A surveying contractor checks rooms for flatness, plumb, corners and openings as buildings go up. Its people now carry a scanner from wall to wall. It needs a construction site measuring robot that drives itself between stations, aims the scanner and measures. The contractor will own a fleet, move it by van and mend it in its own workshop, so worn or knocked parts must come off with hand tools.

The scanner is fixed: a bar 616 × 77 × 68 mm, 1.1 kg, 24 V, 25 W, with gigabit Ethernet, two M12 sockets behind and four M4 threads on 44 × 20 mm underneath. On large floors the carrier also travels alone, with the measuring gear taken off.

The maker is a machine builder with sheet metal, machining, welding and assembly of its own, and suppliers for castings, mouldings, gears, coatings and electronics.

| Need | Target |
|---|---|
| Volume | 200 a year |
| Build cost without scanner | 7,000 euros at most |
| Footprint in use | 700 × 700 mm at most |
| Stowed by one person, no tools | 1,100 × 700 × 600 mm high at most |
| Mass | 40 kg at most, a two-person lift |
| Scanner's centre above floor | 1,050 mm or more when raised, adjustable down by 200 mm |
| Aim | straight up to 50° down; 150° to each side |
| Plumb reference | within 0.05° |
| Supply and drive power | 24 V, 800 W |
| Speed | 0.8 m/s with scanner up; 5 m/s carrier alone |
| Emergency stop, level floor, scanner up | within 0.3 m |
| Obstacles | 40 mm thresholds, 10° ramps |
| Running time | 3 h |
| Wheel change on site | 30 minutes |
| Surroundings | indoors, concrete dust |

## Design

**What thresholds and turning ask of the wheels**

I size the drive for 35.4 kg, the estimated sum of the parts, though the mass specified is 33.2 kg. That is 347 N, or about 87 N a wheel on four wheels. A hard bump at three times that gives 260 N up and, at a friction of 0.7, 180 N sideways.

Two driven wheels with castors would be cheaper. But a 40 mm edge meets a 100 mm castor only 10 mm below its centre, and stops it. Four driven wheels of 170 mm meet the edge 45 mm below theirs. Rolling up by its own torque alone, a wheel needs 87 N × 72 mm = 6.3 N m. A 10° ramp needs 347 × sin 10° × 0.085 / 4 = 1.3 N m.

I steer by driving the two sides differently, which saves four steering joints. With axles 430 apart and a track of 484, scrubbing round on the spot takes about 0.7 × 87 × 215/242 × 0.085 = 4.6 N m a wheel. Four 200 W hub motors, each rated at 5.5 N m with 15 at peak, cover all this and make up the 800 W.

**Keeping four wheels on a rough slab**

A rigid frame on four wheels lifts one of them on an uneven floor, and a skid-steered robot then slews. So each wheel hangs on a 140 mm swing arm with a coil-over damper, and moves about 31 mm. The spring's rate is 79,300 × 3.2⁴ / (8 × 24.8³ × 8) = 8.5 N/mm. Compressed from 85 to 72 mm it gives 111 N.

The wheel runs 104 mm outboard of the arm's pivot plane, and its tread lies 163 mm below the pivot. So a bump with its side force loads each pivot bush with about (260 × 104 + 180 × 163) / 23 = 2.5 kN by tilting the arm. With its yaw and the damper's push added it is about 2.8 kN, or 40 MPa on 8 × 8.5 mm. Composite bushes carry that without grease, as they take about 140 MPa in slow motion.

Stator and magnets are bought; the carrier, rim and covers are turned from aluminium. The C45 axle is hollow for the cable. A seal on the axle and sealant under the covers keep dust out.

**A body without moulds**

A moulded shell might need a tool of 40,000 euros, which is 200 euros on every robot of a year's output. The cost aim speaks against that. The shell is one laser-cut sheet of 2 mm 5052 with rolled shoulders; floor, tray, panels and end walls are cut or folded sheet. Two 10 mm bulkheads join floor, suspension, tray and deck. Only the tyre needs a mould.

**A mast that fits the van**

A fixed post at working height breaks the 600 mm stowing limit. One that only folds can't set the scanner's height, and is too long with the scanner level: from the hinge at 352 mm to the top at 1,228 it lies 876 mm forward, which makes 1,210 mm with the rear wheels. So the mast also telescopes by 241 mm, and the folded length falls to 969.

I leave out a lifting motor: height is set by hand, with a clamping lever. Two O-rings drag with an estimated 64 N against the upper mast's 46, so with new rings it doesn't drop when the clamp opens. With 29% less drag it would, so their wear and set must be tested before release. Both stages are drawn aluminium tube, 45 and 38 mm, running on acetal.

The extended mast pulls on its hinge with about 36 N m. Disc springs press two friction linings with 4.7 kN: 2 × 4,700 × 0.3 × 0.0163 = 46 N m, so while the linings are fresh one person can let go at any angle. A captive thumb screw locks it upright.

**Aiming the bar**

Turning the whole robot would save the pan axis, but skidding wheels on dust don't give a repeatable angle. The head therefore pans and tilts.

*Tilt.* Looking straight up, the scanner asks 1.1 × 9.81 × 0.131 = 1.4 N m, and the box and saddle below it an estimated 0.8. A geared stepper gives 5 N m. Its planetary gearbox can be driven back, so it has a spring brake. Two 6904 bearings in milled stands carry the yoke.

*Pan.* The same 120 mm drive standing on the pan axis would push the tilt axis far above its present 48 mm and block the way for cables. A 40:1 worm lies beside a hollow post instead. A small stepper, 0.13 N m at 500 rpm, drives it by belt: 0.13 × 1.25 × 0.95 × 40 × 0.43 = 2.7 N m, rated at 2.5. It has to overcome about 0.6 N m of seal drag and the bar's inertia. The worm's lead angle of 4.8° resists back-driving, so there is no brake. A tolerance ring slips at 6 N m if the bar is knocked.

The inclinometer sits in the box right under the scanner. In the base it would miss every error of mast and head. The scanner slides in on a dovetail, with a pin that refuses it back to front.

**Cables that turn, slide and fold**

Two cords, one for power and CAN and one for Ethernet, run coiled inside the mast, so they stretch with it. A slip ring in the pan post's 15 mm bore takes them over the pan axis untwisted. Loops behind the head allow for tilt.

**Speed, and stopping a tall robot**

With its mast up the robot tips at an estimated 0.73 g, so the controller keeps to 1 m/s and 0.2 g. It frees 5 m/s only when a sensor in the deck proves the mast's base gone and no head answers.

The stop button opens the contactor and lets relays short the motor phases. That brakes with about 200 N per m/s: from 1 m/s the robot runs 35.4 / 200 = 0.18 m, at 0.58 g to begin with.

**Putting it together and taking it apart**

Floor, bulkheads and battery come first, then the four corners, end walls, tray, deck and shell. The mast base, mast, head and scanner follow.

A wheel comes off with its plug, one four-screw cap and a circlip; the plug is 13.5 mm across, to pass the damper's 15 mm eye. The head leaves the mast by four screws. The battery comes down on the floor plate.

**Against the brief**

- Volume: met; 200 a year needs only the tyre mould.
- Cost: not costed; parts and hours have yet to be priced against the 7,000 euros. Folded sheet, hand height setting, bought motors and the worm serve it.
- Footprint: met, 616 × 600 mm, and under 660 mm either way with the scanner turned and tilted.
- Stowed: size met, 969 × 616 × about 500 mm; safe folding missed, as worn hinge linings could drop the mast.
- Mass: met as drawn, 33.2 kg specified and 35.4 estimated. With the wheel brakes and the gas spring it is to be checked: they may add 40 − 35.4 = 4.6 kg at most.
- Scanner height: met, 1,194 mm, adjustable by 241.
- Aim: met, +90° to −60°, and ±170°.
- Plumb: to be tested. The sensor is rated at 0.01°, but the dovetail's seating adds to it.
- Supply and power: met, 24 V and 4 × 200 W.
- Speed with scanner up: met, 1 m/s. Carrier alone: missed on a low battery, to be tested on a full one. The motors' no-load 600 rpm is 5.3 m/s at 24 V, so 5 m/s takes 22.5 V before any load, and a lithium pack ends near 21. The stators need a faster winding, with the torque worked out anew.
- Stopping: to be tested; 0.18 m worked out.
- Obstacles: ramps missed, as the stopped robot creeps on them. Torque suffices for ramps and thresholds; grip on dusty edges is to be tested.
- Running time: to be tested. 420 Wh against about 100 W leaves 4 h before driving.
- Wheel change and dust: to be tested.
- Hand tools: met for wheels, arms, dampers, battery, mast and head, all held by screws, nuts or circlips. Tyres and hinge linings are bonded, so they come off with the whole wheel or lower mast.

Known weak spots: there is no parking brake, and on a 10° ramp the stopped robot creeps at about 60 / 200 = 0.3 m/s, so it must be parked on the level. Before release each wheel needs a spring-applied brake that holds the robot on the ramp and closes only once it has slowed, so as not to tip it; room and drain on the running time have to be worked out. The hinge falls to about 40 N m once its linings wear by 0.2 mm, and then needs its nut reset. Worn further, it could drop the mast on someone, so before release a gas spring must carry half of the 36 N m; its room near the lidar has to be found. The model still lacks both the wheel brakes and the gas spring. The plugs of the two axis encoders are alike. A swap damages neither, but gives each axis the other's angle, so one needs a different plug.

design.py (build123d, millimetres) builds the pieces and their assembly, and ends with product, the parts list, where each made piece names the folder of its shop programs. Its other words: bodies: what moves as one, the first standing still; joins: how the copies of a body hold; joints: a tree, each at 0 in the pose drawn; stops: copies that meet at the end of a range; loops: pins that close a linkage; couples: gears, screws, belts and cables; rolls: how it runs on the floor; springs: their two ends; cables: drawn only; order: each copy with the way it comes from, and how far; show: about six seconds of the product at work; along: threaded on before the wire is fixed; yearly: how many are made in a year; spec: the ratings, loads, sizes and flows of such a product; drives: what moves each axis; tools: tool points with their payload. Part 1 of 5:

FILE: design.py
"""Indoor construction measuring robot: four sprung hub-motor wheels, a folding two-stage mast, a pan and tilt head and a bar scanner."""

import math
from functools import cache

from build123d import *

# x runs across the robot, y forward and z up; the mast stands on the origin and the lamp marks the rear.

# ---- Threads and fits
PITCH = {2.5: 0.45, 3: 0.5, 4: 0.7, 5: 0.8, 6: 1, 8: 1, 10: 1, 12: 1}  # fine from M8 up, for sensor, glands and sockets
CLEAR = {2.5: 2.9, 3: 3.4, 4: 4.5, 5: 5.5, 6: 6.6}
CLINCH_HOLE = {4: 5.4, 5: 6.4}
CIRCLIPS = {15: (14.3, 1, 2.2, 3.6, 3.3), 20: (19, 1.2, 2.6, 4, 3.6)}  # DIN 471 by shaft: groove, thickness, back, lug, gap
SHOULDER_SCREWS = {8: (6, 11, 2.6, 13, 5.5, 4), 12: (10, 16, 3, 18, 8, 6)}  # ISO 7379 by shoulder: thread, its length, neck, head, its height, key
RELIEFS = {3: (8, 7, 11, 4, 9), 5: (10, 9, 13, 5.6, 14), 5.5: (10, 9, 13, 4, 10)}  # strain relief bushings by cord: hole, flats, head, its height, length
SUNK = 2.24  # countersunk head over thread diameter, ISO 10642
LEAD_IN, PRESS, GLUE, SEAT_FIT, KEY_PLAY = 0.5, 0.03, 0.06, 0.02, 0.04  # bearing seats in aluminium are N7, keyways in hubs D10
SLIP, DOWEL_D = 0.02, 3  # play of a located part that goes on by hand; the dowels of the head
SQUEEZE = 0.25  # of the gap that a rubber sleeve fills, so a fifth of its free wall
# Every screw that has no lock nut and isn't turned by hand or in service is set with medium threadlocker.

# ---- Wheel: z is outboard along the axle, 0 in the middle of the tyre
TRACK, AXLE_SPACING, TYRE_R, TYRE_HALF, TOP_SPEED = 484, 430, 85, 24, 5000
TREAD_SLOTS, TREAD_SLOT_W, TREAD_DEPTH, TREAD_GROOVE_AT = 40, 2.5, 2.5, 11
RIM_R, RIM_BORE_R, RIM_HALF = 68, 59, 22
COVER_R, COVER_FLANGE, COVER_TOP, COVER_FOOT_R, COVER_CROWN_R, COVER_DIMPLE_R = 70, 26, 35, 57, 48, 12
COVER_SCREWS, COVER_SCREW_R = 6, 63.5
COVER_ROOM_R, COVER_BOSS_R, COVER_POCKET_R, COVER_POCKET_Z, COVER_RIB = 55, 23.5, 46, 32, 4
WHEEL_BEARING, BEARING_Z = (17, 40, 12), 18  # 6203
WHEEL_WAVE, WHEEL_SHIM_T = (24, 17.2, 0.25, 0.9), 1  # wave washer: outside, bore, sheet, fitted height (1.7 free)
SEAL_D, SEAL_W, SEAL_Z, SEAL_BOSS_R = 30, 7, 31, 19  # lip seal 17 x 30 x 7
SLOTS, POLES, STACK_HALF, STACK_R, YOKE_R, STACK_BORE_R, TOOTH_W = 27, 30, 11, 51.5, 37.5, 33, 4.6
MAGNET_R, MAGNET_T, MAGNET_W, MAGNET_HALF, COIL_HALF = 52, 3, 10, 14, 17
CARRIER_BACK, CARRIER_FLANGE_R, CARRIER_RIM_R, CARRIER_HUB_R, CARRIER_SEAT, SPOKE_W = -18, 36.5, 26, 15, -6, 8
HALL_R, HALL_SPAN, HALL_SCREW_R, HALL_SCREW_ANGLE, READER_SCREW_ANGLE, BOARD_T = (25.5, 53), 50, 29.5, 35, 160, 1.6
HALL_SOCKET_R, HALL_SLOT_R, HALL_SLOT_W, CHANNEL_DEPTH = 41.5, (30, 34), 8, 3  # the lead dives through the board and runs in the carrier, clear of the turning encoder ring
AXLE_D, AXLE_FLAT, AXLE_END, AXLE_BORE, AXLE_SEAT_D, AXLE_EYE_D, AXLE_PORT_Z, WHEEL_CABLE = 16, 6.8, -115, 9.5, 20, 15, -12, 7.5
CARRIER_KEY, CARRIER_KEY_Z = (5, 12, 3), 2.5  # DIN 6885 width, length, depth in the shaft
STACK_KEY = (3, 12, 1.8)  # clocks a tooth of the stack to the middle Hall sensor, within 1 electrical degree

# ---- Suspension: the arm's x runs from its pivot to the axle, its z outboard from the damper's plane
DAMPER_X, ARM_L, ARM_DROOP, ARM_SWING = 138, 140, 34, (-4, 11)
ARM_BOSS_R, ARM_BOSS_HALF, ARM_CLAMP_Z, ARM_CLAMP_HALF, ARM_CLAMP_X, ARM_GAP = 14, 15.75, (22, 60), 18, 126, 0.3
ARM_ROUND, BUSH_D, CAP_T, CAP_SCREWS = 12, 10, 8, (25, 22)
DAMPER_L, DAMPER_ANGLE, DAMPER_D, DAMPER_EYE_HALF, ROD_EYE_HALF = 135, 58, 20, 5, 7
SPRING_D, SPRING_WIRE, SPRING_COILS, SPRING_SEAT, SPRING_FITTED, SPRING_FREE = 28, 3.2, 8, 22, 72, 85
WEB_T, EAR_T, BRACKET_HALF, BRACKET_Z, EAR_R, BRACKET_BOLTS, PIVOT_D = 4, 3, 20, (141, 214), 12, (149, 178, 192, 206), 8
ARM_RUN, ARM_FALL = ARM_L * math.cos(math.radians(ARM_DROOP)), ARM_L * math.sin(math.radians(ARM_DROOP))
PIVOT = (AXLE_SPACING / 2 - ARM_RUN, TYRE_R + ARM_FALL)
TOP_EYE = (AXLE_SPACING / 2 - DAMPER_L * math.cos(math.radians(DAMPER_ANGLE)), TYRE_R + DAMPER_L * math.sin(math.radians(DAMPER_ANGLE)))
WHEEL_OUT = TRACK / 2 - DAMPER_X

# ---- Frame and shell
CLEARANCE, PLATE_T, SHEET_T, TRAY_Z, DECK_Z = 135, 3, 2, 222, 322
SHELL_HALF, SHOULDER_R, SHELL_REAR, SHELL_NOSE = 168, 22, -228, 264
FLANK = [(-104, CLEARANCE, 4), (117, CLEARANCE, 4), (SHELL_NOSE, 294, 12), (SHELL_NOSE, DECK_Z + 5), (SHELL_REAR, DECK_Z + 5), (SHELL_REAR, 218, 14), (-175, 213, 6)]
OPENING = [(-48, -53, 3), (48, -53, 3), (39, 184, 3), (-39, 184, 3)]
DECK_SCREWS = [(side * x, y) for x, y in ((59, -61), (52, 102), (48, 190)) for side in (-1, 1)]
LAMP_Y, LAMP_D, LAMP_HOLE, NOTCH_HALF, NOTCH_FLARE, TAB_HALF = -163, 50, 22.3, 28, 16, 40
FLANK_SCREW_Z, STOP_BUTTON_Z, STOP_BUTTON_HOLE = 147, 268, 22.3  # stop button
BULKHEAD_Y, BULKHEAD_T, BULKHEAD_HALF, POST_HALF = 73, 10, SHELL_HALF - SHEET_T - 0.2, 65
FLOOR_SCREW_X, TRAY_SCREW_X, POST_SCREW_X = (-115, -40, 40, 115), (-155, -80, 80, 155), (-55, -20, 20, 55)
END_HALF, END_Y, END_FLANGE, END_SCREW_X, END_SCREW_Z = 86, 184, 106, 98, (150, 208)
WHEEL_SOCKET_AT, WHEEL_SOCKET_ANGLE, ELBOW, WHEEL_PLUG = (128, 172), 30, (11, 20), (13.5, 38, 8)  # the elbow's reach from the wall and to its mouth; the plug's diameter, length and thread
SWITCH_AT, SWITCH_HOLE, CHARGE_AT, GX_HOLE = (0, 178), 22.3, (-58, 170), 16.2
TRAY_HALF, TRAY_Y, TRAY_PORTS = 164, (-221, 184), [(-4, -128), (-4, 128), (0, -96), (-6, -166)]
BATTERY_SOCKET_AT, BATTERY_SOCKET_D, REAR_AERIAL_AT, AERIAL_STUD = (-143, -46), 25, (54, 178), 12
PANEL_HALF, PANEL_TOP, REAR_PANEL_Y, FRONT_PANEL = 165.5, DECK_Z - SHEET_T - 0.4, -225, ((162, 187), (246, 288))
PANEL_SCREW_X, REAR_SCREW_Y, FRONT_SCREW_Y = (-140, 0, 140), -210, 172
DECK_PLATE_T, DECK_PLATE_HALF, DECK_PLATE_Y = 8, 70, (-80, 200)
LIDAR_Y, LIDAR_SCREWS, SOCKET_AT, SOCKET_WEB = 143, 40, [(-26, 91), (26, 91)], 3
MAST_SENSOR_AT, MAST_SENSOR, MAST_SENSOR_GAP = (0, 49), (8, 30), 0.5  # its thread and length; it looks up at the mast's base
FLOOR_TOP, TRAY_TOP, DECK_PLATE_TOP = CLEARANCE + PLATE_T, TRAY_Z + PLATE_T, DECK_Z - SHEET_T
POST_TOP, BULKHEAD_FACE = DECK_PLATE_TOP - DECK_PLATE_T, BULKHEAD_Y + BULKHEAD_T / 2

# ---- Electrics: a unit's middle on the tray and its size
BATTERY, STRAP_W, STRAP_FOOT, STRAP_SCREWS, PAD_T, PAD_GAP = (200, 134, 74), 60, 126, (232, 36), 5, 3.5
COMPUTER = ((-90, -141), (140, 108, 50))
REAR_DRIVER = ((90, -141), (140, 72, 32))
FRONT_DRIVER = ((90, 121), REAR_DRIVER[1])
ROUTER = ((-95, 120), (90, 64, 26))
CONVERTER = ((112, 0), (74, 74, 24))
BRAKE_RELAYS = [((118, side * 53), (84, 26, 30)) for side in (1, -1)]
CONTACTOR = ((-120, 30), (56, 44, 52))
FUSE_BLOCK = ((-125, -8), (66, 24, 22))
FUSE_HOLDER = ((-88, -52), (56, 24, 22))
SENSE_FUSE = ((-120, 61), (44, 14, 20))
UNIT_FOOT, UNIT_FOOT_T = 10, 3
CONTROLLER, CONTROLLER_HOLES, STANDOFF_H = (100, 80), (90, 70), 10
CONTROLLER_PLUGS = {"supply": 17.5, "contactor": 6, "stop": 0, "drivers": -20, "lamp": 14, "computer": -24, "mast": -26, "mast sensor": 0}  # along their edges

# ---- Mast
BASE_HALF, BASE_Y, BASE_T, BASE_SCREW_X, BASE_SCREW_Y = 42, (-51, 68), 8, 35, (-35, 61)
HINGE_Y, HINGE_UP, HINGE_D, HINGE_L, FOLD = 34, 24, 12, 80, 90
LUG_HALF, CHEEK_OUT, CHEEK_HALF, CHEEK_R = 24, 38, 20, 12
FRICTION_T, FRICTION_BORE, THRUST_WASHER = 1.5, 24, (26, 1.5)
PRESSER_T, PRESSER_FLOOR, PRESSER_D, PRESSER_FLOAT = 3, 3.5, 30, 1  # the pressure plate: its flange, the floor under its springs, its boss, and its room to the cheek
DISC_SPRING, SPRING_PAIRS = (25, 12.2, 1.5, 0.22), 4  # DIN 2093: outside, bore, thickness, what is left of its cone of 0.55
FOOT_R, FOOT_H, FOOT_FLOOR, FOOT_SCREW_Z, WINDOW_D, WINDOW_UP = 27, 44, 5, 32, 24, 60
TOE_Y, TOE_T, TOE_KEEPER, TOE_ROOM_D, TOE_SCREW_L, TOE_THREAD = -41, 13, 4, 7, 20, 7
OUTER_D, OUTER_WALL, OUTER_TOP, STOP_SCREW_Z, STOP_SCREW_ANGLE = 45, 2, 720, 668, -135
OUTER_FOOT, BOND_LINE = (44.6, 40), 0.1  # the tube's foot is turned true for its socket
INNER_D, INNER_WALL, INNER_TOP, BUFFER_T, STROKE, DOG_D, KEYWAY_DEPTH, KEY_Z = 38, 3, 997, 4, 241, 3.5, 1.5, 735
COLLAR_R, COLLAR_Z, COLLAR_LUG_HALF, COLLAR_LUG_Y, COLLAR_LUG_H, PINCH_Y, SLIT = 27.5, (690, 750), 9, 37.5, 16, 31.5, 2
CROSS_SLOT_Y, MOUTH = -10, (0.8, 2)  # how far the slot between the collar's two bands reaches; the outer tube's lead-in
BUSH_FLANGE, GUIDE_H, GUIDE_BORE, SPIGOT_H, SPIGOT_SCREW, SPIGOT_SUNK, POST_SEAT_D = 2, 20, 28, 26, 13, 0.5, 32.5
DRAG_RING, DRAG_GROOVE_W, DRAG_RING_Z = (37, 2.5), 3.3, (-14, -6)  # O-rings on the guide
CORD_D, COIL_TURNS, COIL_Z, COIL_DOWN_R = 4.5, 9, (428, 900), 11
HOLDER_D, HOLDER_T, HOLDER_SCREWS, COUPLINGS, COUPLING_ROOM = 31.5, 4, [(2.5, -12), (2.5, 12)], [(12, -7), (8, 9.5)], (27, 12, 14)  # power and data: thread and x
FOOT_Z = DECK_PLATE_TOP + BASE_T
OUTER_Z, INNER_Z, WINDOW_Z = FOOT_Z + FOOT_FLOOR, STOP_SCREW_Z - 3, FOOT_Z + WINDOW_UP
LINING_X = LUG_HALF + FRICTION_T
CHEEKS_X = [(LINING_X, CHEEK_OUT), (-CHEEK_OUT, -LINING_X - PRESSER_T - PRESSER_FLOAT)]
# The hinge's four nested pairs of disc springs, in series, press a floating plate, the lug and the right cheek together; no cheek bends. They give 4.7 kN over 1.3 of travel,
# so at a friction of 0.3 the linings hold 46 N m, and 40 when they have worn by 0.2. The extended mast with its scanner asks 36 at most. The nut is set until the mast slips at 46 N m.
# The two drag rings rub with 64 N, and the upper mast weighs 46, so it doesn't drop when its clamp is eased.
# The key screw ends the upward stroke. The bright screw under the collar, three threads deep in the tube's wall, only keeps the inner tube in while the collar is off.

# ---- Pan: z from the underside of the housing
HEAD_Z, FLANGE_R, POST_D, POST_BORE, HEAD_BEARING = 1015, 29, 20, 15, (20, 37, 9)  # bearings 6904
HOUSING_HALF, HOUSING_Y, HOUSING_FRONT, HOUSING_BASE, HOUSING_H, HOUSING_LEFT, GEAR_ROOM_D = 58, 29, 30, 8, 30, -37, 44
MODULE, WHEEL_TEETH, WORM_D, WHEEL_FACE, MESH_Z, BACKLASH = 1, 40, 12, 10, 20, 0.05
WORM_BEARING, WORM_BEARING_Y, WORM_HALF, WORM_ENDS, WORM_NECK_Y = (8, 16, 5), 16, 9, (-24, 47), 23  # 688
PAN_MOTOR_W, PAN_MOTOR_L, PAN_MOTOR_HOLES, PAN_MOTOR_PILOT, PAN_SHAFT = 28, (51, 63), 23, 22, (5, 4.5, 15)  # NEMA 11, without and with its encoder; its shaft: diameter, over the flat, length
MOTOR_Y, MOTOR_Z = 49.5, -3.5  # so low that the sensor box, looking 60 degrees down, leaves 25 for a finger over motor and belt case
BELT_PITCH, BELT_TEETH, BELT_W, BELT_SPAN, BELT_BACK, BELT_LAND, BELT_TOOTH = 2, 79, 6, 60.99, 0.38, 0.25, [(0.21, 0.7), (0.47, 0.47), (0.66, 0)]  # GT2
MOTOR_TEETH, WORM_TEETH, PULLEY_FACE, PULLEY_GROOVE, PULLEY_Z = 16, 20, 7, (0.75, 1.3, 1.12), 10  # a groove's depth, mouth and floor
PULLEY_HUBS = {MOTOR_TEETH: (13, 6), WORM_TEETH: (16, 7)}  # diameter and length
BELT_PLATE_T, CASE_FLANGE, CASE_WALL, CASE_FLOOR, CASE_HALF, CASE_SCREWS, CASE_SLIDE = 1, 4, 1.5, 3, 15.5, [(-28, 4), (12, 21)], 1
LID_T, LID_SPIGOT, LID_SCREWS, ENCODER_EAR, ENCODER_PILOT = 9, 4, [(22, 22), (22, -22), (-10, 24), (-10, -24)], 25, 2
NUT_H, RING_SEAT_D, RING_D, POST_H, PAN_RANGE = 6, 18, 32, 52, 170
SLIP_RING, SLIP_NECK, SLIP_ROTOR, PILLAR_H, MOTOR_GRIP_AT, MOTOR_LEAD = (12.5, 34), (10, 6), (8, 7), 15, (15, 24), 3  # diameters and lengths
TOLERANCE_RING = (19, 10)  # groove and width. It holds the worm wheel without play, and slips at 6 N m if the scanner is knocked
FLANGE_GAP, PAN_SEAL, SEAL_GROOVE = 0.8, (51, 2), (2.5, 0.9)  # the O-ring keeps dust out, and its drag of 0.6 N m holds the head still within the worm's backlash
PAN_STOP_R, PAN_STOP_ANGLE, PAN_STOP_SUNK, STOP_GROOVE = 22, -90, 5, (4, 3, PAN_RANGE + 1)  # the pin meets the groove's ends 2 degrees past the range
WORM_X, WORM_LEAD = -(MODULE * WHEEL_TEETH + WORM_D) / 2, math.pi * MODULE
LEAD_ANGLE = math.degrees(math.atan(MODULE / WORM_D))
LID_TOP, HEAD_SEAT_D, WORM_SEAT_D = HOUSING_H + LID_T, HEAD_BEARING[1] - SEAT_FIT, WORM_BEARING[1] - SEAT_FIT / 2
BEARING_TOP, SLIP_PLATE_Z = LID_TOP - ENCODER_PILOT, LID_TOP + 2 + PILLAR_H
MOTOR_AT = (WORM_X + math.sqrt(BELT_SPAN ** 2 - (MESH_Z - MOTOR_Z) ** 2), MOTOR_Z)

# ---- Tilt: z from the tilt axis
TILT_UP, TILT_RANGE, TILT_RATIO = 48, (-60, 90), 50
STAND_X, STAND_T, STAND_HALF, STAND_CROWN_R, STAND_WINDOW, DRIVE_HOLES, DRIVE_PILOT = 44, 14, 26, 33, (16, -24), 35.4, 26
STAND_SCREW_Y, STAND_SCREW_OUT, STAND_DOWEL_OUT, TILT_WAVE = 21, 10, 3.5, (36.6, 30.5, 0.4, 1.7)
YOKE_X, YOKE_T, YOKE_HUB_R, YOKE_TOP_Y, SQUARE = 30, 8, 17, (-30, 14), 14
YOKE_SCREW_Y, YOKE_DOWEL_Y, YOKE_DOWEL_SUNK, STUB_COLLAR_D, STUB_SCREW_ANGLES = (-18, 2), (-26, 10), 5.5, 25, (0, 135)
STEPPER, DRIVE_FLANGE_D, DRIVE_SHAFT, DRIVE_LENGTHS = 42, 56, 8, (46, 40, 22, 12)  # NEMA 17; gearbox, motor, brake, encoder
TIE_ROD_R, TIE_ROD_L, TIE_ROD_SUNK, LID_GAP = 30, 135, 7, 1  # the rods stand in the cover's corners, 0.3 from its walls; the lid clears the drive
DRIVE_COVER, DRIVE_COVER_WALL, DRIVE_PORT, COVER_SCREW_SPAN, ENCODER_COVER_L, ENCODER_L = 50, 2, (20, -14), 26, 20, 17
COVER_STEP = (38, -32, -9)  # the encoder cover's step: its front, its bottom and its top
ENCODER_PORT, ENCODER_PORT_D, ENCODER_WAY, DRIVE_CABLE = (-32, -15), 5, (4, 11.5), 5  # the lead's way: width and depth
BOX_Z, BOX_H, BOX_HALF, BOX_Y, BOX_WALL, BOX_FLOOR, BOX_CORNER = 59, 24, 78, (-52, 48), 4, 3, 6
GLAND_X, GLAND_Z, BOX_PORT, BOX_LEADS = (-22, 30, 60), 13, (15, 35), 5.5
HEAD_BOARD, HEAD_BOARD_AT, HEAD_BOARD_HOLES, BOSS_H = (96, 62), (19, -7), (86, 52), 4
HEAD_PLUGS = {"mast": -28, "scanner": 0, "tilt drive": 26, "pan motor": 0, "pan encoder": 17, "tilt encoder": -18, "inclinometer": -31}  # along their edges
INCLINOMETER = ((-52, -2), (36, 50, 16), (0, 34))
SADDLE_HALF, SADDLE_Y, SADDLE_T, DOVETAIL_W, DOVETAIL_DEPTH, DOVETAIL_ANGLE, DOVETAIL_T = 85, (-55, 51), 12, 46, 8, 60, 10
FLARE_L, FLARE_HALF, DOVETAIL_CORNER, DOVETAIL_RAMP, KEY_PIN_AT, KEY_GROOVE = 20, 25.5, 3, 2, (28, 3), (4, 4.5)
TILT_Z = HEAD_Z + TILT_UP

# ---- Scanner
SCANNER_L, SCANNER_BLOCK, SCANNER_Y, SCANNER_TUBE, SCANNER_CAP = 616, (68, 77, 68), -11, (56, 51), (38, 61, 58)
SCANNER_SCREWS, SCANNER_PLUG_X, SCANNER_PLUG_Z = (44, 20), (-13, 13), -4
SADDLE_Z = BOX_Z + BOX_H
DOVETAIL_Z = SADDLE_Z + SADDLE_T - DOVETAIL_DEPTH
SCANNER_Z = DOVETAIL_Z + DOVETAIL_T + SCANNER_BLOCK[2] / 2

X, Y, Z = Vector(1, 0, 0), Vector(0, 1, 0), Vector(0, 0, 1)
LOW, HIGH = (Align.CENTER, Align.CENTER, Align.MIN), (Align.CENTER, Align.CENTER, Align.MAX)
ADD, CUT, COMMON = Mode.ADD, Mode.SUBTRACT, Mode.INTERSECT


# ======== Features that the pieces share

def facing(point, way, x=None):
    """A place at a point whose z points that way."""
    return Plane(Vector(point), x_dir=x or (Y if abs(Vector(way).X) > 0.9 else X if abs(Vector(way).X) < 0.1 else Z), z_dir=way).location


def on(points, z, way=Z):
    return [facing((x, y, z), way) for x, y in points]


def polar(r, angle):
    return r * math.cos(math.radians(angle)), r * math.sin(math.radians(angle))


def grid(spans, middle=(0, 0)):
    """The corners of a rectangle, or the ends of a line if one span is 0."""
    return sorted({(middle[0] + i * spans[0] / 2, middle[1] + j * spans[1] / 2) for i in (-1, 1) for j in (-1, 1)})


def rect(u0, u1, v0, v1, r=0):
    return [(u0, v0, r), (u1, v0, r), (u1, v1, r), (u0, v1, r)]


def outline(points):
    """A sketch from corners (u, v) or (u, v, radius)."""
    with BuildSketch() as sketch:
        Polygon(*[p[:2] for p in points], align=None)
        for p in points:
            if len(p) > 2 and p[2]:
                fillet(sketch.vertices().sort_by_distance((p[0], p[1], 0))[0], p[2])
    return sketch.sketch


def prism(shape, start, end, plane=Plane.XY, mode=ADD):
    """Extrudes corners or a sketch between two levels of a plane."""
    sketch = outline(shape) if isinstance(shape, list) else shape
    extrude(plane.offset(start) * sketch, amount=end - start, dir=plane.z_dir, mode=mode)


def turn(profile, mode=ADD):
    """Revolves corners (r, z) about z."""
    revolve(Plane.XZ * outline(profile), axis=Axis.Z, mode=mode)


def disc(d, start, end, at=((0, 0),), mode=ADD):
    with Locations(*[(x, y, start) for x, y in at]):
        Cylinder(d / 2, end - start, align=LOW, mode=mode)


def drill(d, depth, places):
    with Locations(*places):
        Cylinder(d / 2, depth, align=HIGH, mode=CUT)


def tap(m, depth, places):
    """A blind thread, drilled three pitches deeper."""
    drill(m, depth, places)
    drill(m - PITCH[m], depth + 3 * PITCH[m], places)


def ream(d, depth, places):
    """A blind seat for a dowel, drilled a little deeper."""
    drill(d, depth, places)
    drill(round(d - 0.2, 1), depth + 1, places)


def countersink(d, head, depth, places):
    drill(d, depth, places)
    with Locations(*places):
        Cone(d / 2, head / 2, (head - d) / 2, align=HIGH, mode=CUT)


def seat(d, depth, places):
    """A bore with a lead-in."""
    countersink(d, d + 2 * LEAD_IN, depth, places)


def keyseat(key, shaft_d, z):
    """A round-ended keyway in the +x side of a shaft."""
    width, length, depth = key
    with BuildSketch() as slot:
        with Locations((0, z)):
            SlotOverall(length, width, rotation=90)
    prism(slot.sketch, shaft_d / 2 - depth, shaft_d, Plane.YZ, CUT)


def strip(line, t, r):
    """The section of sheet t thick, bent with inside radius r along a middle line."""
    points = [Vector(*p) for p in line]
    ways = [(b - a).normalized() for a, b in zip(points, points[1:])]
    sides = [[], []]
    for p, a, b in zip(points, ways[:1] + ways, ways + ways[-1:]):
        left, bend = Z.cross(a + b) * (t / 2 / (1 + a.dot(b))), a.cross(b).Z
        for side, sign in zip(sides, (1, -1)):
            q = p + left * sign
            side.append((q.X, q.Y, 0 if abs(bend) < 1e-6 else r if bend * sign > 0 else r + t))
    return sides[0] + sides[1][::-1]


def ring(outside, bore, start, end):
    with BuildPart() as part:
        disc(outside, start, end)
        disc(bore, start, end, mode=CUT)
    return part.part


ACROSS = Plane(origin=(0, 0, 0), x_dir=X, z_dir=-Y)  # u is x, v is z; levels run toward -y


# ======== Standard parts

def hex_socket(across, top, depth):
    with BuildSketch() as socket:
        RegularPolygon(across / 2, 6, major_radius=False)
    prism(socket.sketch, top - depth, top, mode=CUT)


def shank(m, length, top=0):
    tip = min(0.12 * m, 0.6)
    return [(0, -length), (m / 2 - tip, -length), (m / 2, tip - length), (m / 2, top)]


@cache
def make_cap_screw(m, length):  # ISO 4762
    head, key = {2.5: (4.5, 2), 3: (5.5, 2.5), 4: (7, 3), 5: (8.5, 4), 6: (10, 5)}[m]
    with BuildPart() as part:
        turn(shank(m, length) + [(head / 2, 0), (head / 2, 0.9 * m), (head / 2 - 0.08 * m, m), (0, m)])
        hex_socket(key, m, 0.55 * m)
    return part.part


@cache
def make_button_screw(m, length):  # ISO 7380
    head, high, key = {3: (5.7, 1.65, 2), 4: (7.6, 2.2, 2.5), 5: (9.5, 2.75, 3), 6: (10.5, 3.3, 4)}[m]
    with BuildPart() as part:
        turn(shank(m, length) + [(head / 2, 0), (head / 2, 0.15 * high), (0.38 * head, 0.72 * high, 0.3 * head), (0.62 * key, high), (0, high)])
        hex_socket(key, high, 0.6 * high)
    return part.part


@cache
def make_sunk_screw(m, length):  # ISO 10642
    with BuildPart() as part:
        turn(shank(m, length, -(SUNK - 1) * m / 2) + [(SUNK * m / 2, 0), (0, 0)])
        hex_socket({3: 2, 4: 2.5, 5: 3}[m], 0, 0.44 * m)
    return part.part


@cache
def make_shoulder_screw(d, length):  # ISO 7379
    m, end, neck, head, high, key = SHOULDER_SCREWS[d]
    top = length + high
    with BuildPart() as part:
        turn(shank(m, end, -neck) + [(0.39 * m, -neck), (0.39 * m, 0), (d / 2 - 0.2, 0), (d / 2, 0.2), (d / 2, length), (head / 2, length), (head / 2, top - 0.5), (head / 2 - 0.5, top), (0, top)])
        hex_socket(key, top, 0.6 * high)
    return part.part


@cache
def make_thumb_screw(m, length, threaded=0):  # DIN 464; a captive one is threaded at its tip only
    high, rim = {4: (9.5, 3.5), 6: (15, 5)}[m]
    stem = shank(m, length, threaded - length) + [(0.375 * m, threaded - length), (0.375 * m, 0)] if threaded else shank(m, length)
    with BuildPart() as part:
        turn(stem + [(m, 0), (m, high - rim), (2 * m, high - rim), (2 * m, high), (0, high)])
        disc(1.2, high - rim, high, [polar(2 * m + 0.1, 15 * k) for k in range(24)], CUT)
    return part.part


@cache
def make_set_screw(m, length):  # ISO 4026
    with BuildPart() as part:
        turn(shank(m, length) + [(0, 0)])
        hex_socket(m / 2, 0, 0.39 * length)
    return part.part


@cache
def make_tie_rod():  # DIN 976 M3
    with BuildPart() as part:
        turn(shank(3, TIE_ROD_L) + [(0, 0)])
    return part.part


@cache
def make_key_screw():  # ISO 4028 M5 x 10, dog point
    with BuildPart() as part:
        turn([(0, -10), (DOG_D / 2, -10), (DOG_D / 2, -7.5), (2.5, -6.75), (2.5, 0), (0, 0)])
        hex_socket(2.5, 0, 3)
    return part.part


@cache
def make_lock_nut(m):  # ISO 10511
    across, body, high = {3: (5.5, 2.4, 4), 6: (10, 5.2, 7), 10: (16, 8.4, 11.4)}[m]
    with BuildPart() as part:
        with BuildSketch():
            RegularPolygon(across / 2, 6, major_radius=False)
        extrude(amount=body)
        turn([(0, body), (0.47 * across, body), (0.4 * across, high), (0, high)])
        disc(m, 0, high, mode=CUT)
    return part.part


@cache
def make_washer(m):  # ISO 7089
    outside, bore, t = {3: (7, 3.2, 0.5), 4: (9, 4.3, 0.8), 6: (12, 6.4, 1.6), 10: (20, 10.5, 2)}[m]
    return ring(outside, bore, 0, t)


@cache
def make_wave_washer(size):
    """Three waves, at their fitted height."""
    outside, bore, t, high = size
    rims = [Edge.make_spline([(*polar(d / 2, 10 * k), (high - t) / 2 + polar((high - t) / 2, 30 * k)[0]) for k in range(36)], periodic=True) for d in (bore, outside)]
    with BuildPart() as part:
        extrude(Face.make_surface_from_curves(*rims), amount=t, dir=Z)
    return part.part


@cache
def make_disc_spring():  # as fitted
    outside, bore, t, cone = DISC_SPRING
    with BuildPart() as part:
        turn([(outside / 2, 0), (outside / 2, t), (bore / 2, cone + t), (bore / 2, cone)])
    return part.part


@cache
def make_o_ring(size):
    bore, cord = size
    with BuildPart() as part:
        Torus((bore + cord) / 2, cord / 2)
    return part.part


@cache
def make_clinch_nut(m):
    with BuildPart() as part:
        disc({4: 7.9, 5: 8.7}[m], 0, 2)
        disc(CLINCH_HOLE[m], -0.9, 0)
        disc(m, -0.9, 2, mode=CUT)
    return part.part


@cache
def make_standoff():
    return ring(4.2, 3, 0, STANDOFF_H)


def hexagon(across, start, end):
    with BuildSketch() as sketch:
        RegularPolygon(across / 2, 6, major_radius=False)
    prism(sketch.sketch, start, end)


@cache
def make_pillar():  # hexagon standoff M3, male and female
    with BuildPart() as part:
        hexagon(5.5, 0, PILLAR_H)
        turn(shank(3, 6) + [(0, 0)])
        drill(3, 6, on([(0, 0)], PILLAR_H))
    return part.part


@cache
def make_dowel(d, length):  # ISO 2338
    with BuildPart() as part:
        disc(d, 0, length)
        chamfer(part.edges().filter_by(GeomType.CIRCLE), 0.1 * d)
    return part.part


@cache
def make_key(key):  # DIN 6885 A, lying in the +x side of its shaft
    width, length, _ = key
    with BuildPart() as part:
        with BuildSketch(Plane.YZ):
            SlotOverall(length, width, rotation=90)
        extrude(amount=width)
    return part.part


@cache
def make_circlip(shaft_d):  # DIN 471
    groove, t, back, lug, gap = CIRCLIPS[shaft_d]
    with BuildPart() as part:
        disc(groove + 1.6 * back, 0, t, [(0, 0.2 * back)])
        prism(rect(-gap / 2 - lug * 0.8, gap / 2 + lug * 0.8, -groove / 2 - lug * 0.8, 0, 1), 0, t)
        disc(groove, 0, t, mode=CUT)
        prism(rect(-gap / 2, gap / 2, -groove, 0), 0, t, mode=CUT)
        disc(0.35 * lug, 0, t, grid((gap + 0.8 * lug, 0), (0, -groove / 2 - 0.25 * lug)), CUT)
    return part.part


@cache
def make_worm_circlip():  # DIN 472 16 x 1
    groove, t, back, lug, gap = WORM_CLIP[0], 1, 2, 3.2, 4
    eyes = [polar(groove / 2 - lug / 2 - 0.1, -90 + side * 30) for side in (-1, 1)]
    with BuildPart() as part:
        disc(groove, 0, t)
        disc(groove - 1.6 * back, 0, t, [(0, -0.2 * back)], CUT)
        disc(lug, 0, t, eyes)
        prism(rect(-gap / 2, gap / 2, -groove, 0), 0, t, mode=CUT)
        disc(0.5 * lug, 0, t, eyes, CUT)
    return part.part


def inner_ring_d(bearing):
    return round(bearing[0] + 0.32 * (bearing[1] - bearing[0]), 1)


def ball_track(bearing, play=0, mode=ADD):
    with Locations((0, 0, bearing[2] / 2)):
        Torus(inner_ring_d(bearing) / 2, 0.7 + play, mode=mode)


@cache
def make_inner_ring(bearing):
    with BuildPart() as part:
        disc(inner_ring_d(bearing), 0, bearing[2])
        ball_track(bearing)
        disc(bearing[0], 0, bearing[2], mode=CUT)
    return part.part


@cache
def make_outer_ring(bearing):
    with BuildPart() as part:
        disc(bearing[1], 0, bearing[2])
        chamfer(part.edges().filter_by(GeomType.CIRCLE), 0.3)
        disc(inner_ring_d(bearing) + 0.4, 0, bearing[2], mode=CUT)
        ball_track(bearing, 0.05, CUT)
    return part.part


@cache
def make_pivot_bush():  # flanged composite bush 8 x 10 x 9.5
    with BuildPart() as part:
        turn([(4, -8.5), (4.8, -8.5), (5, -7.9), (5, 0), (7.5, 0), (7.5, 1), (4, 1, 0.9)])
    return part.part


def relief_hole(cord, play=0):
    hole, flats = RELIEFS[cord][:2]
    with BuildSketch() as sketch:
        Circle((hole - play) / 2)
        Rectangle(hole, flats - play, mode=COMMON)
    return sketch.sketch


def cut_relief(cord, t, place):
    prism(relief_hole(cord), -t, 0, Plane(place), CUT)


@cache
def make_strain_relief(cord, t=SHEET_T):
    """Two hinged halves that close on the cord and snap into a hole with two flats; the panel's face lies on z = 0."""
    hole, flats, head, high, length = RELIEFS[cord]
    with BuildPart() as part:
        turn([(0, high - length), (hole / 2 - 0.9, high - length), (hole / 2 + 0.5, -t - 0.1), (hole / 2 - 0.1, -t - 0.1), (hole / 2 - 0.1, 0), (0, 0)])
        Box(head, flats - 0.2, 2 * length, mode=COMMON)
        turn([(0, 0), (head / 2, 0), (head / 2, high, 0.8), (0, high)])
        Box(head, flats + 2.4, 2 * length, mode=COMMON)
        disc(cord, -length, high, mode=CUT)
        prism(rect(0.3 * cord, head, -0.15, 0.15), -length, high, mode=CUT)
    return part.part


@cache
def make_snap_bushing(hole, bore, t):
    r = hole / 2
    with BuildPart() as part:
        turn([(bore / 2, 1.2, 0.8), (r + 2, 1.2), (r + 2, 0), (r, 0), (r, -t), (r + 0.4, -t), (r - 0.3, -t - 3), (bore / 2, -t - 3)])
        with PolarLocations(0, 2):
            Box(2 * hole, 1.5, t + 3, align=HIGH, mode=CUT)  # slits that let the barbs spring
    return part.part


@cache
def make_cable_bush(hole, bore, length, flange=0):
    """A rubber sleeve, drawn as it is before its hole squeezes it."""
    r = hole / 2 + SQUEEZE * (hole - bore) / 2
    mouth = [(bore / 2, 1.5, 0.4), (flange / 2, 1.5, 0.8), (flange / 2, 0)] if flange else [(bore / 2, 0, 0.4)]
    with BuildPart() as part:
        turn(mouth + [(r, 0), (r, 1 - length), (hole / 2 - 0.2, -length), (bore / 2, -length, 0.3)])
    return part.part


@cache
def make_panel_nut(thread, across, high):
    with BuildPart() as part:
        with BuildSketch():
            RegularPolygon(across / 2, 6, major_radius=False)
            Circle(thread / 2, mode=CUT)
        extrude(amount=high)
    return part.part


@cache
def make_gx_socket():  # GX16; the panel's back lies on z = 0
    with BuildPart() as part:
        turn([(0, -12), (4.5, -12), (4.5, -7.5), (8, -7.5), (8, -2.5), (9.5, -2.5), (9.5, 0), (8, 0), (8, 11.5), (6.6, 11.5), (6.6, 1), (0, 1)])
    return part.part


@cache
def make_gx_plug():  # GX16, with its ring screwed home
    with BuildPart() as part:
        turn([(0, 0), (6.45, 0), (6.45, 10.5), (8, 10.5), (8, 4.5), (9.5, 4.5), (9.5, 14), (8.5, 14), (8.5, 28), (5.5, 31), (5.5, 39), (3.5, 39), (3.5, 30), (0, 30)])
    return part.part


@cache
def make_gx_cap():
    with BuildPart() as part:
        turn([(8, 4.5), (10.5, 4.5), (10.5, 14, 2), (0, 14), (0, 11.5), (8, 11.5)])
    return part.part


@cache
def make_data_socket():  # M12 X-coded, in a thread M16 x 1.5; the panel's back lies on z = 0
    with BuildPart() as part:
        turn([(0, -12), (6, -12), (6, -2.5), (9.5, -2.5), (9.5, 0), (8, 0), (8, 11.5), (6, 11.5), (6, 3.5), (0, 3.5)])
    return part.part


@cache
def make_data_plug():  # M12 X-coded, with its thread outside
    with BuildPart() as part:
        turn([(0, 0), (6, 0), (6, 9), (7.5, 9), (7.5, 19), (6.5, 19), (6.5, 27), (4.5, 35), (3, 35), (3, 29), (0, 29)])
    return part.part


@cache
def make_battery_socket():  # the panel's back lies on z = 0
    r = BATTERY_SOCKET_D / 2
    with BuildPart() as part:
        turn([(0, -16), (9, -16), (9, -3), (15, -3), (15, 0), (r, 0), (r, 15), (r - 2, 15), (r - 2, 3), (0, 3)])
    return part.part


@cache
def make_battery_plug():  # angled, with its ring screwed home; its lead leaves toward -y
    r = BATTERY_SOCKET_D / 2
    with BuildPart() as part:
        turn([(0, 3), (r - 2.1, 3), (r - 2.1, 15), (r, 15), (r, 7), (15, 7), (15, 18), (13, 18), (13, 40, 5), (0, 40)])
        prism(rect(-11, 11, 22, 36, 6), 0, 24, ACROSS)
    return part.part


@cache
def make_aerial():  # a puck on a hollow stud; the panel's face lies on z = 0
    with BuildPart() as part:
        turn([(0, -12), (AERIAL_STUD / 2, -12), (AERIAL_STUD / 2, 0), (23, 0), (22, 15, 6), (0, 15)])
    return part.part


@cache
def make_panel_socket(m):  # M12 or M8, with its thread outside; the panel's face lies on z = 0
    with BuildPart() as part:
        disc(m, -6, 12)
        hexagon(m + 2, 0, 3)
    return part.part


@cache
def make_cord_plug(m):  # M12 or M8, with its thread inside
    nut, body, tail, entry = {8: (5, 4.5, 3.5, 2.5), 12: (7.5, 6.5, 4.5, 3)}[m]
    with BuildPart() as part:
        turn([(m / 2, 2), (nut, 2), (nut, 14), (body, 14), (body, 24), (tail, 32), (entry, 32), (entry, 26), (0, 26), (0, 9), (m / 2, 9)])
    return part.part


WHEEL_MOUTH = facing((0, -ELBOW[1], ELBOW[0]), -Y)


@cache
def make_wheel_socket():  # angled and keyed, on a neck M16 x 1; the panel's face lies on z = 0, and its mouth looks toward -y
    with BuildPart() as part:
        turn([(0, -8), (8, -8), (8, 0), (10, 0), (10, 2), (9, 2), (9, ELBOW[0] + 9, 3), (0, ELBOW[0] + 9)])
        with Locations(WHEEL_MOUTH):
            Cylinder(8, ELBOW[1], align=HIGH)
        drill(12, WHEEL_PLUG[2], [WHEEL_MOUTH])
    return part.part


@cache
def make_wheel_plug():
    """Moulded on the wheel's cable, and slim enough to pass the circlip, the damper's eye and the wheel's seal and bearing."""
    d, length, screw = WHEEL_PLUG
    with BuildPart() as part:
        turn([(0, 0), (6, 0), (6, screw + 1), (d / 2, screw + 1), (d / 2, 19), (6.3, 19), (6.3, length - 8), (5, length), (WHEEL_CABLE / 2, length), (WHEEL_CABLE / 2, length - 4), (0, length - 4)])
    return part.part


@cache
def make_mast_sensor():  # its face lies on z = 0
    with BuildPart() as part:
        disc(MAST_SENSOR[0], 0, MAST_SENSOR[1])
    return part.part


@cache
def make_gland():  # M10 x 1
    with BuildPart() as part:
        with BuildSketch():
            RegularPolygon(6, 6, major_radius=False)
        extrude(amount=3)
        turn([(0, -BOX_WALL), (5, -BOX_WALL), (5, 5), (6, 5), (6, 14, 2), (0, 14)])
        disc(6, -BOX_WALL, 14, mode=CUT)
    return part.part


# ======== Wheel

@cache
def make_tyre():
    """Vulcanised on the rim."""
    wall, shoulder = TYRE_R - 6, TYRE_HALF - 7
    half = [(RIM_R, RIM_HALF - 1), (RIM_R - 1, RIM_HALF), (COVER_R + 0.5, RIM_HALF), (COVER_R + 2, TYRE_HALF), (wall, TYRE_HALF, 3), (TYRE_R - 2, shoulder, 8), (TYRE_R - 0.5, TREAD_GROOVE_AT + 0.8),
            (TYRE_R - 1.5, TREAD_GROOVE_AT), (TYRE_R, TREAD_GROOVE_AT - 1.2)]
    with BuildPart() as part:
        turn(half + [(r, -z, *radius) for r, z, *radius in half[::-1]])
        for side in (1, -1):  # two staggered rows of slots that run out over the shoulders
            floor = [(TYRE_R - TREAD_DEPTH, 2 * side), (TYRE_R + 1, 1.5 * side), (TYRE_R + 1, (TYRE_HALF + 1) * side), (wall + 1, (TYRE_HALF + 1) * side)]
            slot = extrude(Plane.XZ * outline(floor), amount=TREAD_SLOT_W / 2, both=True, mode=Mode.PRIVATE)
            with PolarLocations(0, TREAD_SLOTS, start_angle=(side + 2) * 90 / TREAD_SLOTS):
                add(slot, clean=False, mode=CUT)
    return part.part


COVER_HOLES = [polar(COVER_SCREW_R, 360 / COVER_SCREWS * k) for k in range(COVER_SCREWS)]
RIM_PROFILE = [(RIM_BORE_R + LEAD_IN, -RIM_HALF), (RIM_R - 1, -RIM_HALF), (RIM_R, 1 - RIM_HALF), (RIM_R, RIM_HALF - 1), (RIM_R - 1, RIM_HALF), (RIM_BORE_R + LEAD_IN, RIM_HALF), (RIM_BORE_R, RIM_HALF - LEAD_IN),
               (RIM_BORE_R, BEARING_Z - 0.5), (RIM_BORE_R - 2, BEARING_Z - 0.5), (RIM_BORE_R - 2, MAGNET_HALF), (RIM_BORE_R, MAGNET_HALF), (RIM_BORE_R, LEAD_IN - RIM_HALF)]


@cache
def make_rim():
    with BuildPart() as part:
        turn(RIM_PROFILE)
        tap(4, 10, on(COVER_HOLES, RIM_HALF) + on(COVER_HOLES, -RIM_HALF, -Z))
    return part.part


def cover_profile(sealed):
    """The turned section of a wheel cover; the sealed one lets the axle through. Sealant goes under the flange."""
    spigot, bore, bottom = RIM_BORE_R - 0.05, (WHEEL_BEARING[1] - SEAT_FIT) / 2, BEARING_Z + WHEEL_BEARING[2]
    lip = SEAL_Z + SEAL_W
    skin = [(spigot - LEAD_IN, BEARING_Z), (spigot, BEARING_Z + LEAD_IN), (spigot, RIM_HALF), (COVER_R, RIM_HALF), (COVER_R, COVER_FLANGE - 1), (COVER_R - 1, COVER_FLANGE),
            (COVER_FOOT_R, COVER_FLANGE, 2), (COVER_CROWN_R, COVER_TOP, 5)]
    if sealed:
        middle = [(SEAL_BOSS_R, COVER_TOP), (SEAL_BOSS_R, lip + 0.5), (SEAL_BOSS_R - 1, lip + 1.5), (11, lip + 1.5), (11, lip), (SEAL_D / 2, lip), (SEAL_D / 2, SEAL_Z), (SEAL_D / 2 + 1, bottom)]
    else:
        middle = [(COVER_DIMPLE_R, COVER_TOP), (COVER_DIMPLE_R, COVER_TOP - 0.6), (0, COVER_TOP - 0.6), (0, bottom + 1.5), (SEAL_D / 2 + 1, bottom + 1.5), (SEAL_D / 2 + 1, bottom)]
    return skin + middle + [(bore, bottom), (bore, BEARING_Z + LEAD_IN), (bore + LEAD_IN, BEARING_Z)]


def windows(inner, outer, count, rib, corner, start=0):
    """Rounded sectors between ribs."""
    with BuildSketch() as sketch:
        Circle(outer)
        Circle(inner, mode=CUT)
        with PolarLocations(outer / 2, count, start_angle=start):
            Rectangle(outer + 2, rib, mode=CUT)
        fillet(sketch.vertices(), corner)
    return sketch.sketch


@cache
def make_wheel_cover(sealed):
    with BuildPart() as part:
        turn(cover_profile(sealed))
        turn(rect(COVER_BOSS_R, COVER_ROOM_R, BEARING_Z, COVER_FLANGE - 1), CUT)
        prism(windows(COVER_BOSS_R + 1, COVER_POCKET_R, COVER_SCREWS, COVER_RIB, 6.5), BEARING_Z, COVER_POCKET_Z, mode=CUT)
        countersink(CLEAR[4], SUNK * 4, COVER_FLANGE - RIM_HALF, on(COVER_HOLES, COVER_FLANGE))
    return part.part


def make_outer_cover():
    return make_wheel_cover(False)


def make_inner_cover():
    return make_wheel_cover(True)


AXLE_SHOULDER, AXLE_GROOVE = ROD_EYE_HALF + 0.2 - WHEEL_OUT, -ROD_EYE_HALF - 0.2 - WHEEL_OUT
AXLE_FLAT_Z = (ARM_CLAMP_Z[0] - WHEEL_OUT - 0.1, ARM_CLAMP_Z[1] - WHEEL_OUT + 0.1)
AXLE_TIP = BEARING_Z + WHEEL_BEARING[2]
# The inboard bearing is pressed on the axle and locates the wheel. The outboard one slides on its seat, and a wave washer on a shim ring takes up the 0.3 that the rim and its covers stray
FLOAT_SEAT_D, FLOAT_SHOULDER = WHEEL_BEARING[0] - 0.01, BEARING_Z - WHEEL_WAVE[3] - WHEEL_SHIM_T

AXLE_STEPS = [(AXLE_EYE_D - 0.03, AXLE_END), (AXLE_D - 0.04, AXLE_SHOULDER), (WHEEL_BEARING[0], AXLE_FLAT_Z[1] + 2), (AXLE_SEAT_D + 3, -BEARING_Z), (AXLE_SEAT_D + PRESS, CARRIER_SEAT), (FLOAT_SEAT_D, FLOAT_SHOULDER)]
AXLE_CLIP = (CIRCLIPS[AXLE_EYE_D][0], AXLE_GROOVE - CIRCLIPS[AXLE_EYE_D][1] - 0.1, AXLE_GROOVE)  # keeps the damper's eye on
CARRIER_CLIP = (CIRCLIPS[AXLE_SEAT_D][0], STACK_HALF, STACK_HALF + CIRCLIPS[AXLE_SEAT_D][1] + 0.1)  # keeps the warm carrier on its seat


def stepped(steps, end, bore=0):
    """The section of a shaft from its (diameter, where it begins), with a lead-in at every step up."""
    points, sizes, levels = [], [0] + [d for d, _ in steps] + [0], [z for _, z in steps] + [end]
    for below, above, z in zip(sizes, sizes[1:], levels):
        lead = min(LEAD_IN, abs(above - below) / 4)
        if above > below:
            points += [(max(below, bore) / 2, z), (above / 2 - lead, z), (above / 2, z + lead)]
        else:
            points += [(below / 2, z - lead), (below / 2 - lead, z), (max(above, bore) / 2, z)]
    return points


AXLE_PROFILE = stepped(AXLE_STEPS, AXLE_TIP, AXLE_BORE)


@cache
def make_axle():
    with BuildPart() as part:
        turn(AXLE_PROFILE)
        for groove, start, end in (AXLE_CLIP, CARRIER_CLIP):
            turn(rect(groove / 2, AXLE_D, start, end), CUT)
        prism(rect(AXLE_FLAT, AXLE_D, -AXLE_D, AXLE_D), *AXLE_FLAT_Z, mode=CUT)
        keyseat(CARRIER_KEY, AXLE_SEAT_D, CARRIER_KEY_Z)
        drill(AXLE_BORE, AXLE_SEAT_D, [facing((AXLE_SEAT_D, 0, AXLE_PORT_Z), X)])  # the leads leave the bore here
    return part.part


HALL_HOLES = [polar(HALL_SCREW_R, side * HALL_SCREW_ANGLE) for side in (-1, 1)]
READER_HOLES = [polar(HALL_SCREW_R, side * READER_SCREW_ANGLE) for side in (-1, 1)]
CARRIER_PROFILE = [(CARRIER_RIM_R, CARRIER_BACK), (CARRIER_FLANGE_R, CARRIER_BACK), (CARRIER_FLANGE_R, -STACK_HALF), (STACK_BORE_R - GLUE / 2, -STACK_HALF), (STACK_BORE_R - GLUE / 2, STACK_HALF - 1), (STACK_BORE_R - 0.5, STACK_HALF),
                   (AXLE_SEAT_D / 2, STACK_HALF), (AXLE_SEAT_D / 2, CARRIER_SEAT + LEAD_IN), (AXLE_SEAT_D / 2 + LEAD_IN, CARRIER_SEAT), (CARRIER_RIM_R, CARRIER_SEAT)]


def keyway(key, shaft_d):
    """The width of the keyway in a hub, and how far it reaches from the axis."""
    return key[0] + KEY_PLAY, shaft_d / 2 - key[2] + key[0] + 0.3


def cut_keyway(key, shaft_d, start, end):
    width, top = keyway(key, shaft_d)
    prism(rect(0, top, -width / 2, width / 2), start, end, mode=CUT)


@cache
def make_stator_carrier():
    with BuildPart() as part:
        turn(CARRIER_PROFILE)
        prism(windows(CARRIER_HUB_R, CARRIER_RIM_R - 0.5, 4, SPOKE_W, 4.5), CARRIER_SEAT, STACK_HALF, mode=CUT)
        cut_keyway(CARRIER_KEY, AXLE_SEAT_D, CARRIER_SEAT, STACK_HALF)
        keyseat(STACK_KEY, 2 * STACK_BORE_R, 0)
        tap(3, 8, on(HALL_HOLES + READER_HOLES, CARRIER_BACK, -Z))
        prism(rect(0, CARRIER_FLANGE_R, -HALL_SLOT_W / 2, HALL_SLOT_W / 2), CARRIER_BACK, CARRIER_BACK + CHANNEL_DEPTH, mode=CUT)  # for the Hall board's lead
    return part.part


@cache
def make_stator_stack():
    with BuildPart() as part:
        with BuildSketch(Plane.XY.offset(-STACK_HALF)):
            Circle(STACK_R)
            Circle(STACK_R - 2.5, mode=CUT)
            with PolarLocations(STACK_R - 1, SLOTS, start_angle=180 / SLOTS):
                Rectangle(5, 2, mode=CUT)
            with PolarLocations((YOKE_R + STACK_R) / 2 - 1, SLOTS):
                Rectangle(STACK_R - YOKE_R, TOOTH_W)
            Circle(YOKE_R)
            Circle(STACK_BORE_R, mode=CUT)
        extrude(amount=2 * STACK_HALF)
        cut_keyway(STACK_KEY, 2 * STACK_BORE_R, -STACK_HALF, STACK_HALF)
    return part.part


@cache
def make_stator_winding():
    with BuildPart() as coil:
        with BuildSketch(Plane.YZ.offset(YOKE_R + 0.3)):
            RectangleRounded(8.6, 2 * COIL_HALF, 4)
            Rectangle(TOOTH_W + 0.1, 2 * STACK_HALF + 0.1, mode=CUT)
        extrude(amount=STACK_R - YOKE_R - 3.2)
    with BuildPart() as part:
        turn(rect(YOKE_R - 0.5, YOKE_R + 2, -STACK_HALF - 3.5, -STACK_HALF - 1))  # the links from coil to coil
        with PolarLocations(0, SLOTS):
            add(coil.part)
    return part.part


@cache
def make_magnet_ring():
    with BuildPart() as part:
        with BuildSketch(Plane.XY.offset(-MAGNET_HALF)):
            Circle(RIM_BORE_R - GLUE / 2)
            Circle(MAGNET_R + MAGNET_T, mode=CUT)
            with PolarLocations(MAGNET_R + MAGNET_T / 2 + 0.5, POLES):
                Rectangle(MAGNET_T + 1, MAGNET_W)
        extrude(amount=2 * MAGNET_HALF)
    return part.part


def sector(inner, outer, half_angle, middle=0):
    with BuildSketch() as sketch:
        Circle(outer)
        Circle(inner, mode=CUT)
        Polygon((0, 0), polar(2 * outer, middle - half_angle), polar(2 * outer, middle), polar(2 * outer, middle + half_angle), align=None, mode=COMMON)
    return sketch.sketch


@cache
def make_hall_board():
    with BuildPart() as part:
        prism(sector(*HALL_R, HALL_SPAN), 0, BOARD_T)
        disc(3.2, 0, BOARD_T, HALL_HOLES, CUT)
        prism(rect(*HALL_SLOT_R, -HALL_SLOT_W / 2, HALL_SLOT_W / 2, 1), 0, BOARD_T, mode=CUT)  # passes the lead's plug
    return part.part


@cache
def make_encoder_reader():
    with BuildPart() as part:
        prism(sector(CARRIER_RIM_R - 0.5, CARRIER_FLANGE_R, 30, 180), 0, BOARD_T)
        prism(sector(CARRIER_RIM_R + 0.5, CARRIER_FLANGE_R, 11, 180), 0, 6)
        disc(3.2, 0, BOARD_T, READER_HOLES, CUT)
    return part.part


@cache
def make_encoder_ring():
    return ring(2 * CARRIER_RIM_R, 2 * COVER_BOSS_R + GLUE, BEARING_Z + 2.5, COVER_FLANGE - 1)


@cache
def make_wheel_shim():  # DIN 988
    return ring(WHEEL_WAVE[0], WHEEL_BEARING[0], 0, WHEEL_SHIM_T)


@cache
def make_axle_seal():
    r, out = WHEEL_BEARING[0] / 2, SEAL_D / 2
    with BuildPart() as part:
        turn([(r + 2, 0), (out, 0), (out, SEAL_W - 0.5), (out - 0.4, SEAL_W), (out - 1.8, SEAL_W), (out - 1.8, 1.8), (r + 2.8, 1.8), (r + 2.4, 6), (r + 0.8, 6), (r, 4.8)])
    return part.part


# ======== Suspension

ARM_END = ARM_L + AXLE_FLAT - ARM_GAP
ARM_MIDDLE = sum(ARM_CLAMP_Z) / 2


@cache
def make_swing_arm():
    inner, outer = ARM_CLAMP_Z
    plan = [(-ARM_BOSS_R, -ARM_BOSS_HALF), (ARM_BOSS_R + 1, -ARM_BOSS_HALF), (ARM_BOSS_R + 1, -5, 9), (ARM_CLAMP_X, 41, 9), (ARM_CLAMP_X, inner), (ARM_END, inner),
            (ARM_END, outer), (ARM_CLAMP_X - 2, outer, 12), (22, ARM_BOSS_HALF, 12), (-ARM_BOSS_R, ARM_BOSS_HALF)]
    side = [(-ARM_BOSS_R, -ARM_BOSS_R, ARM_ROUND), (ARM_CLAMP_X - 4, -ARM_BOSS_R), (ARM_CLAMP_X - 4, -ARM_CLAMP_HALF), (ARM_END, -ARM_CLAMP_HALF),
            (ARM_END, ARM_CLAMP_HALF), (ARM_CLAMP_X - 4, ARM_CLAMP_HALF), (ARM_CLAMP_X - 4, ARM_BOSS_R), (-ARM_BOSS_R, ARM_BOSS_R, ARM_ROUND)]
    with BuildPart() as part:
        prism(plan, -ARM_CLAMP_HALF, ARM_CLAMP_HALF, ACROSS)
        prism(side, -ARM_BOSS_HALF, outer, mode=COMMON)
        seat(AXLE_D, outer - inner, on([(ARM_L, 0)], outer))  # open toward the cap, which bears on the axle's flat
        seat(BUSH_D, 2 * ARM_BOSS_HALF, [facing(Z * (way * ARM_BOSS_HALF), Z * way) for way in (1, -1)])  # H7 for the bushes
        tap(5, 13.5, [facing((ARM_END, y, z), X) for y, z in grid(CAP_SCREWS, (0, ARM_MIDDLE))])
    return part.part


@cache
def make_axle_cap():
    half = (ARM_CLAMP_Z[1] - ARM_CLAMP_Z[0]) / 2
    with BuildPart() as part:
        prism(rect(-ARM_CLAMP_HALF, ARM_CLAMP_HALF, -half, half, 4), 0, CAP_T)
        disc(CLEAR[5], 0, CAP_T, grid(CAP_SCREWS), CUT)
    return part.part


BRACKET_H = BRACKET_Z[1] - BRACKET_Z[0]
EAR_HOLES = [(y - BULKHEAD_FACE, z - BRACKET_Z[0]) for y, z in (PIVOT, TOP_EYE)]


@cache
def make_bracket_web():
    with BuildPart() as part:
        prism(rect(-BRACKET_HALF, BRACKET_HALF, 0, BRACKET_H), 0, WEB_T)
        disc(CLEAR[6], 0, WEB_T, [(0, z - BRACKET_Z[0]) for z in BRACKET_BOLTS], CUT)
    return part.part
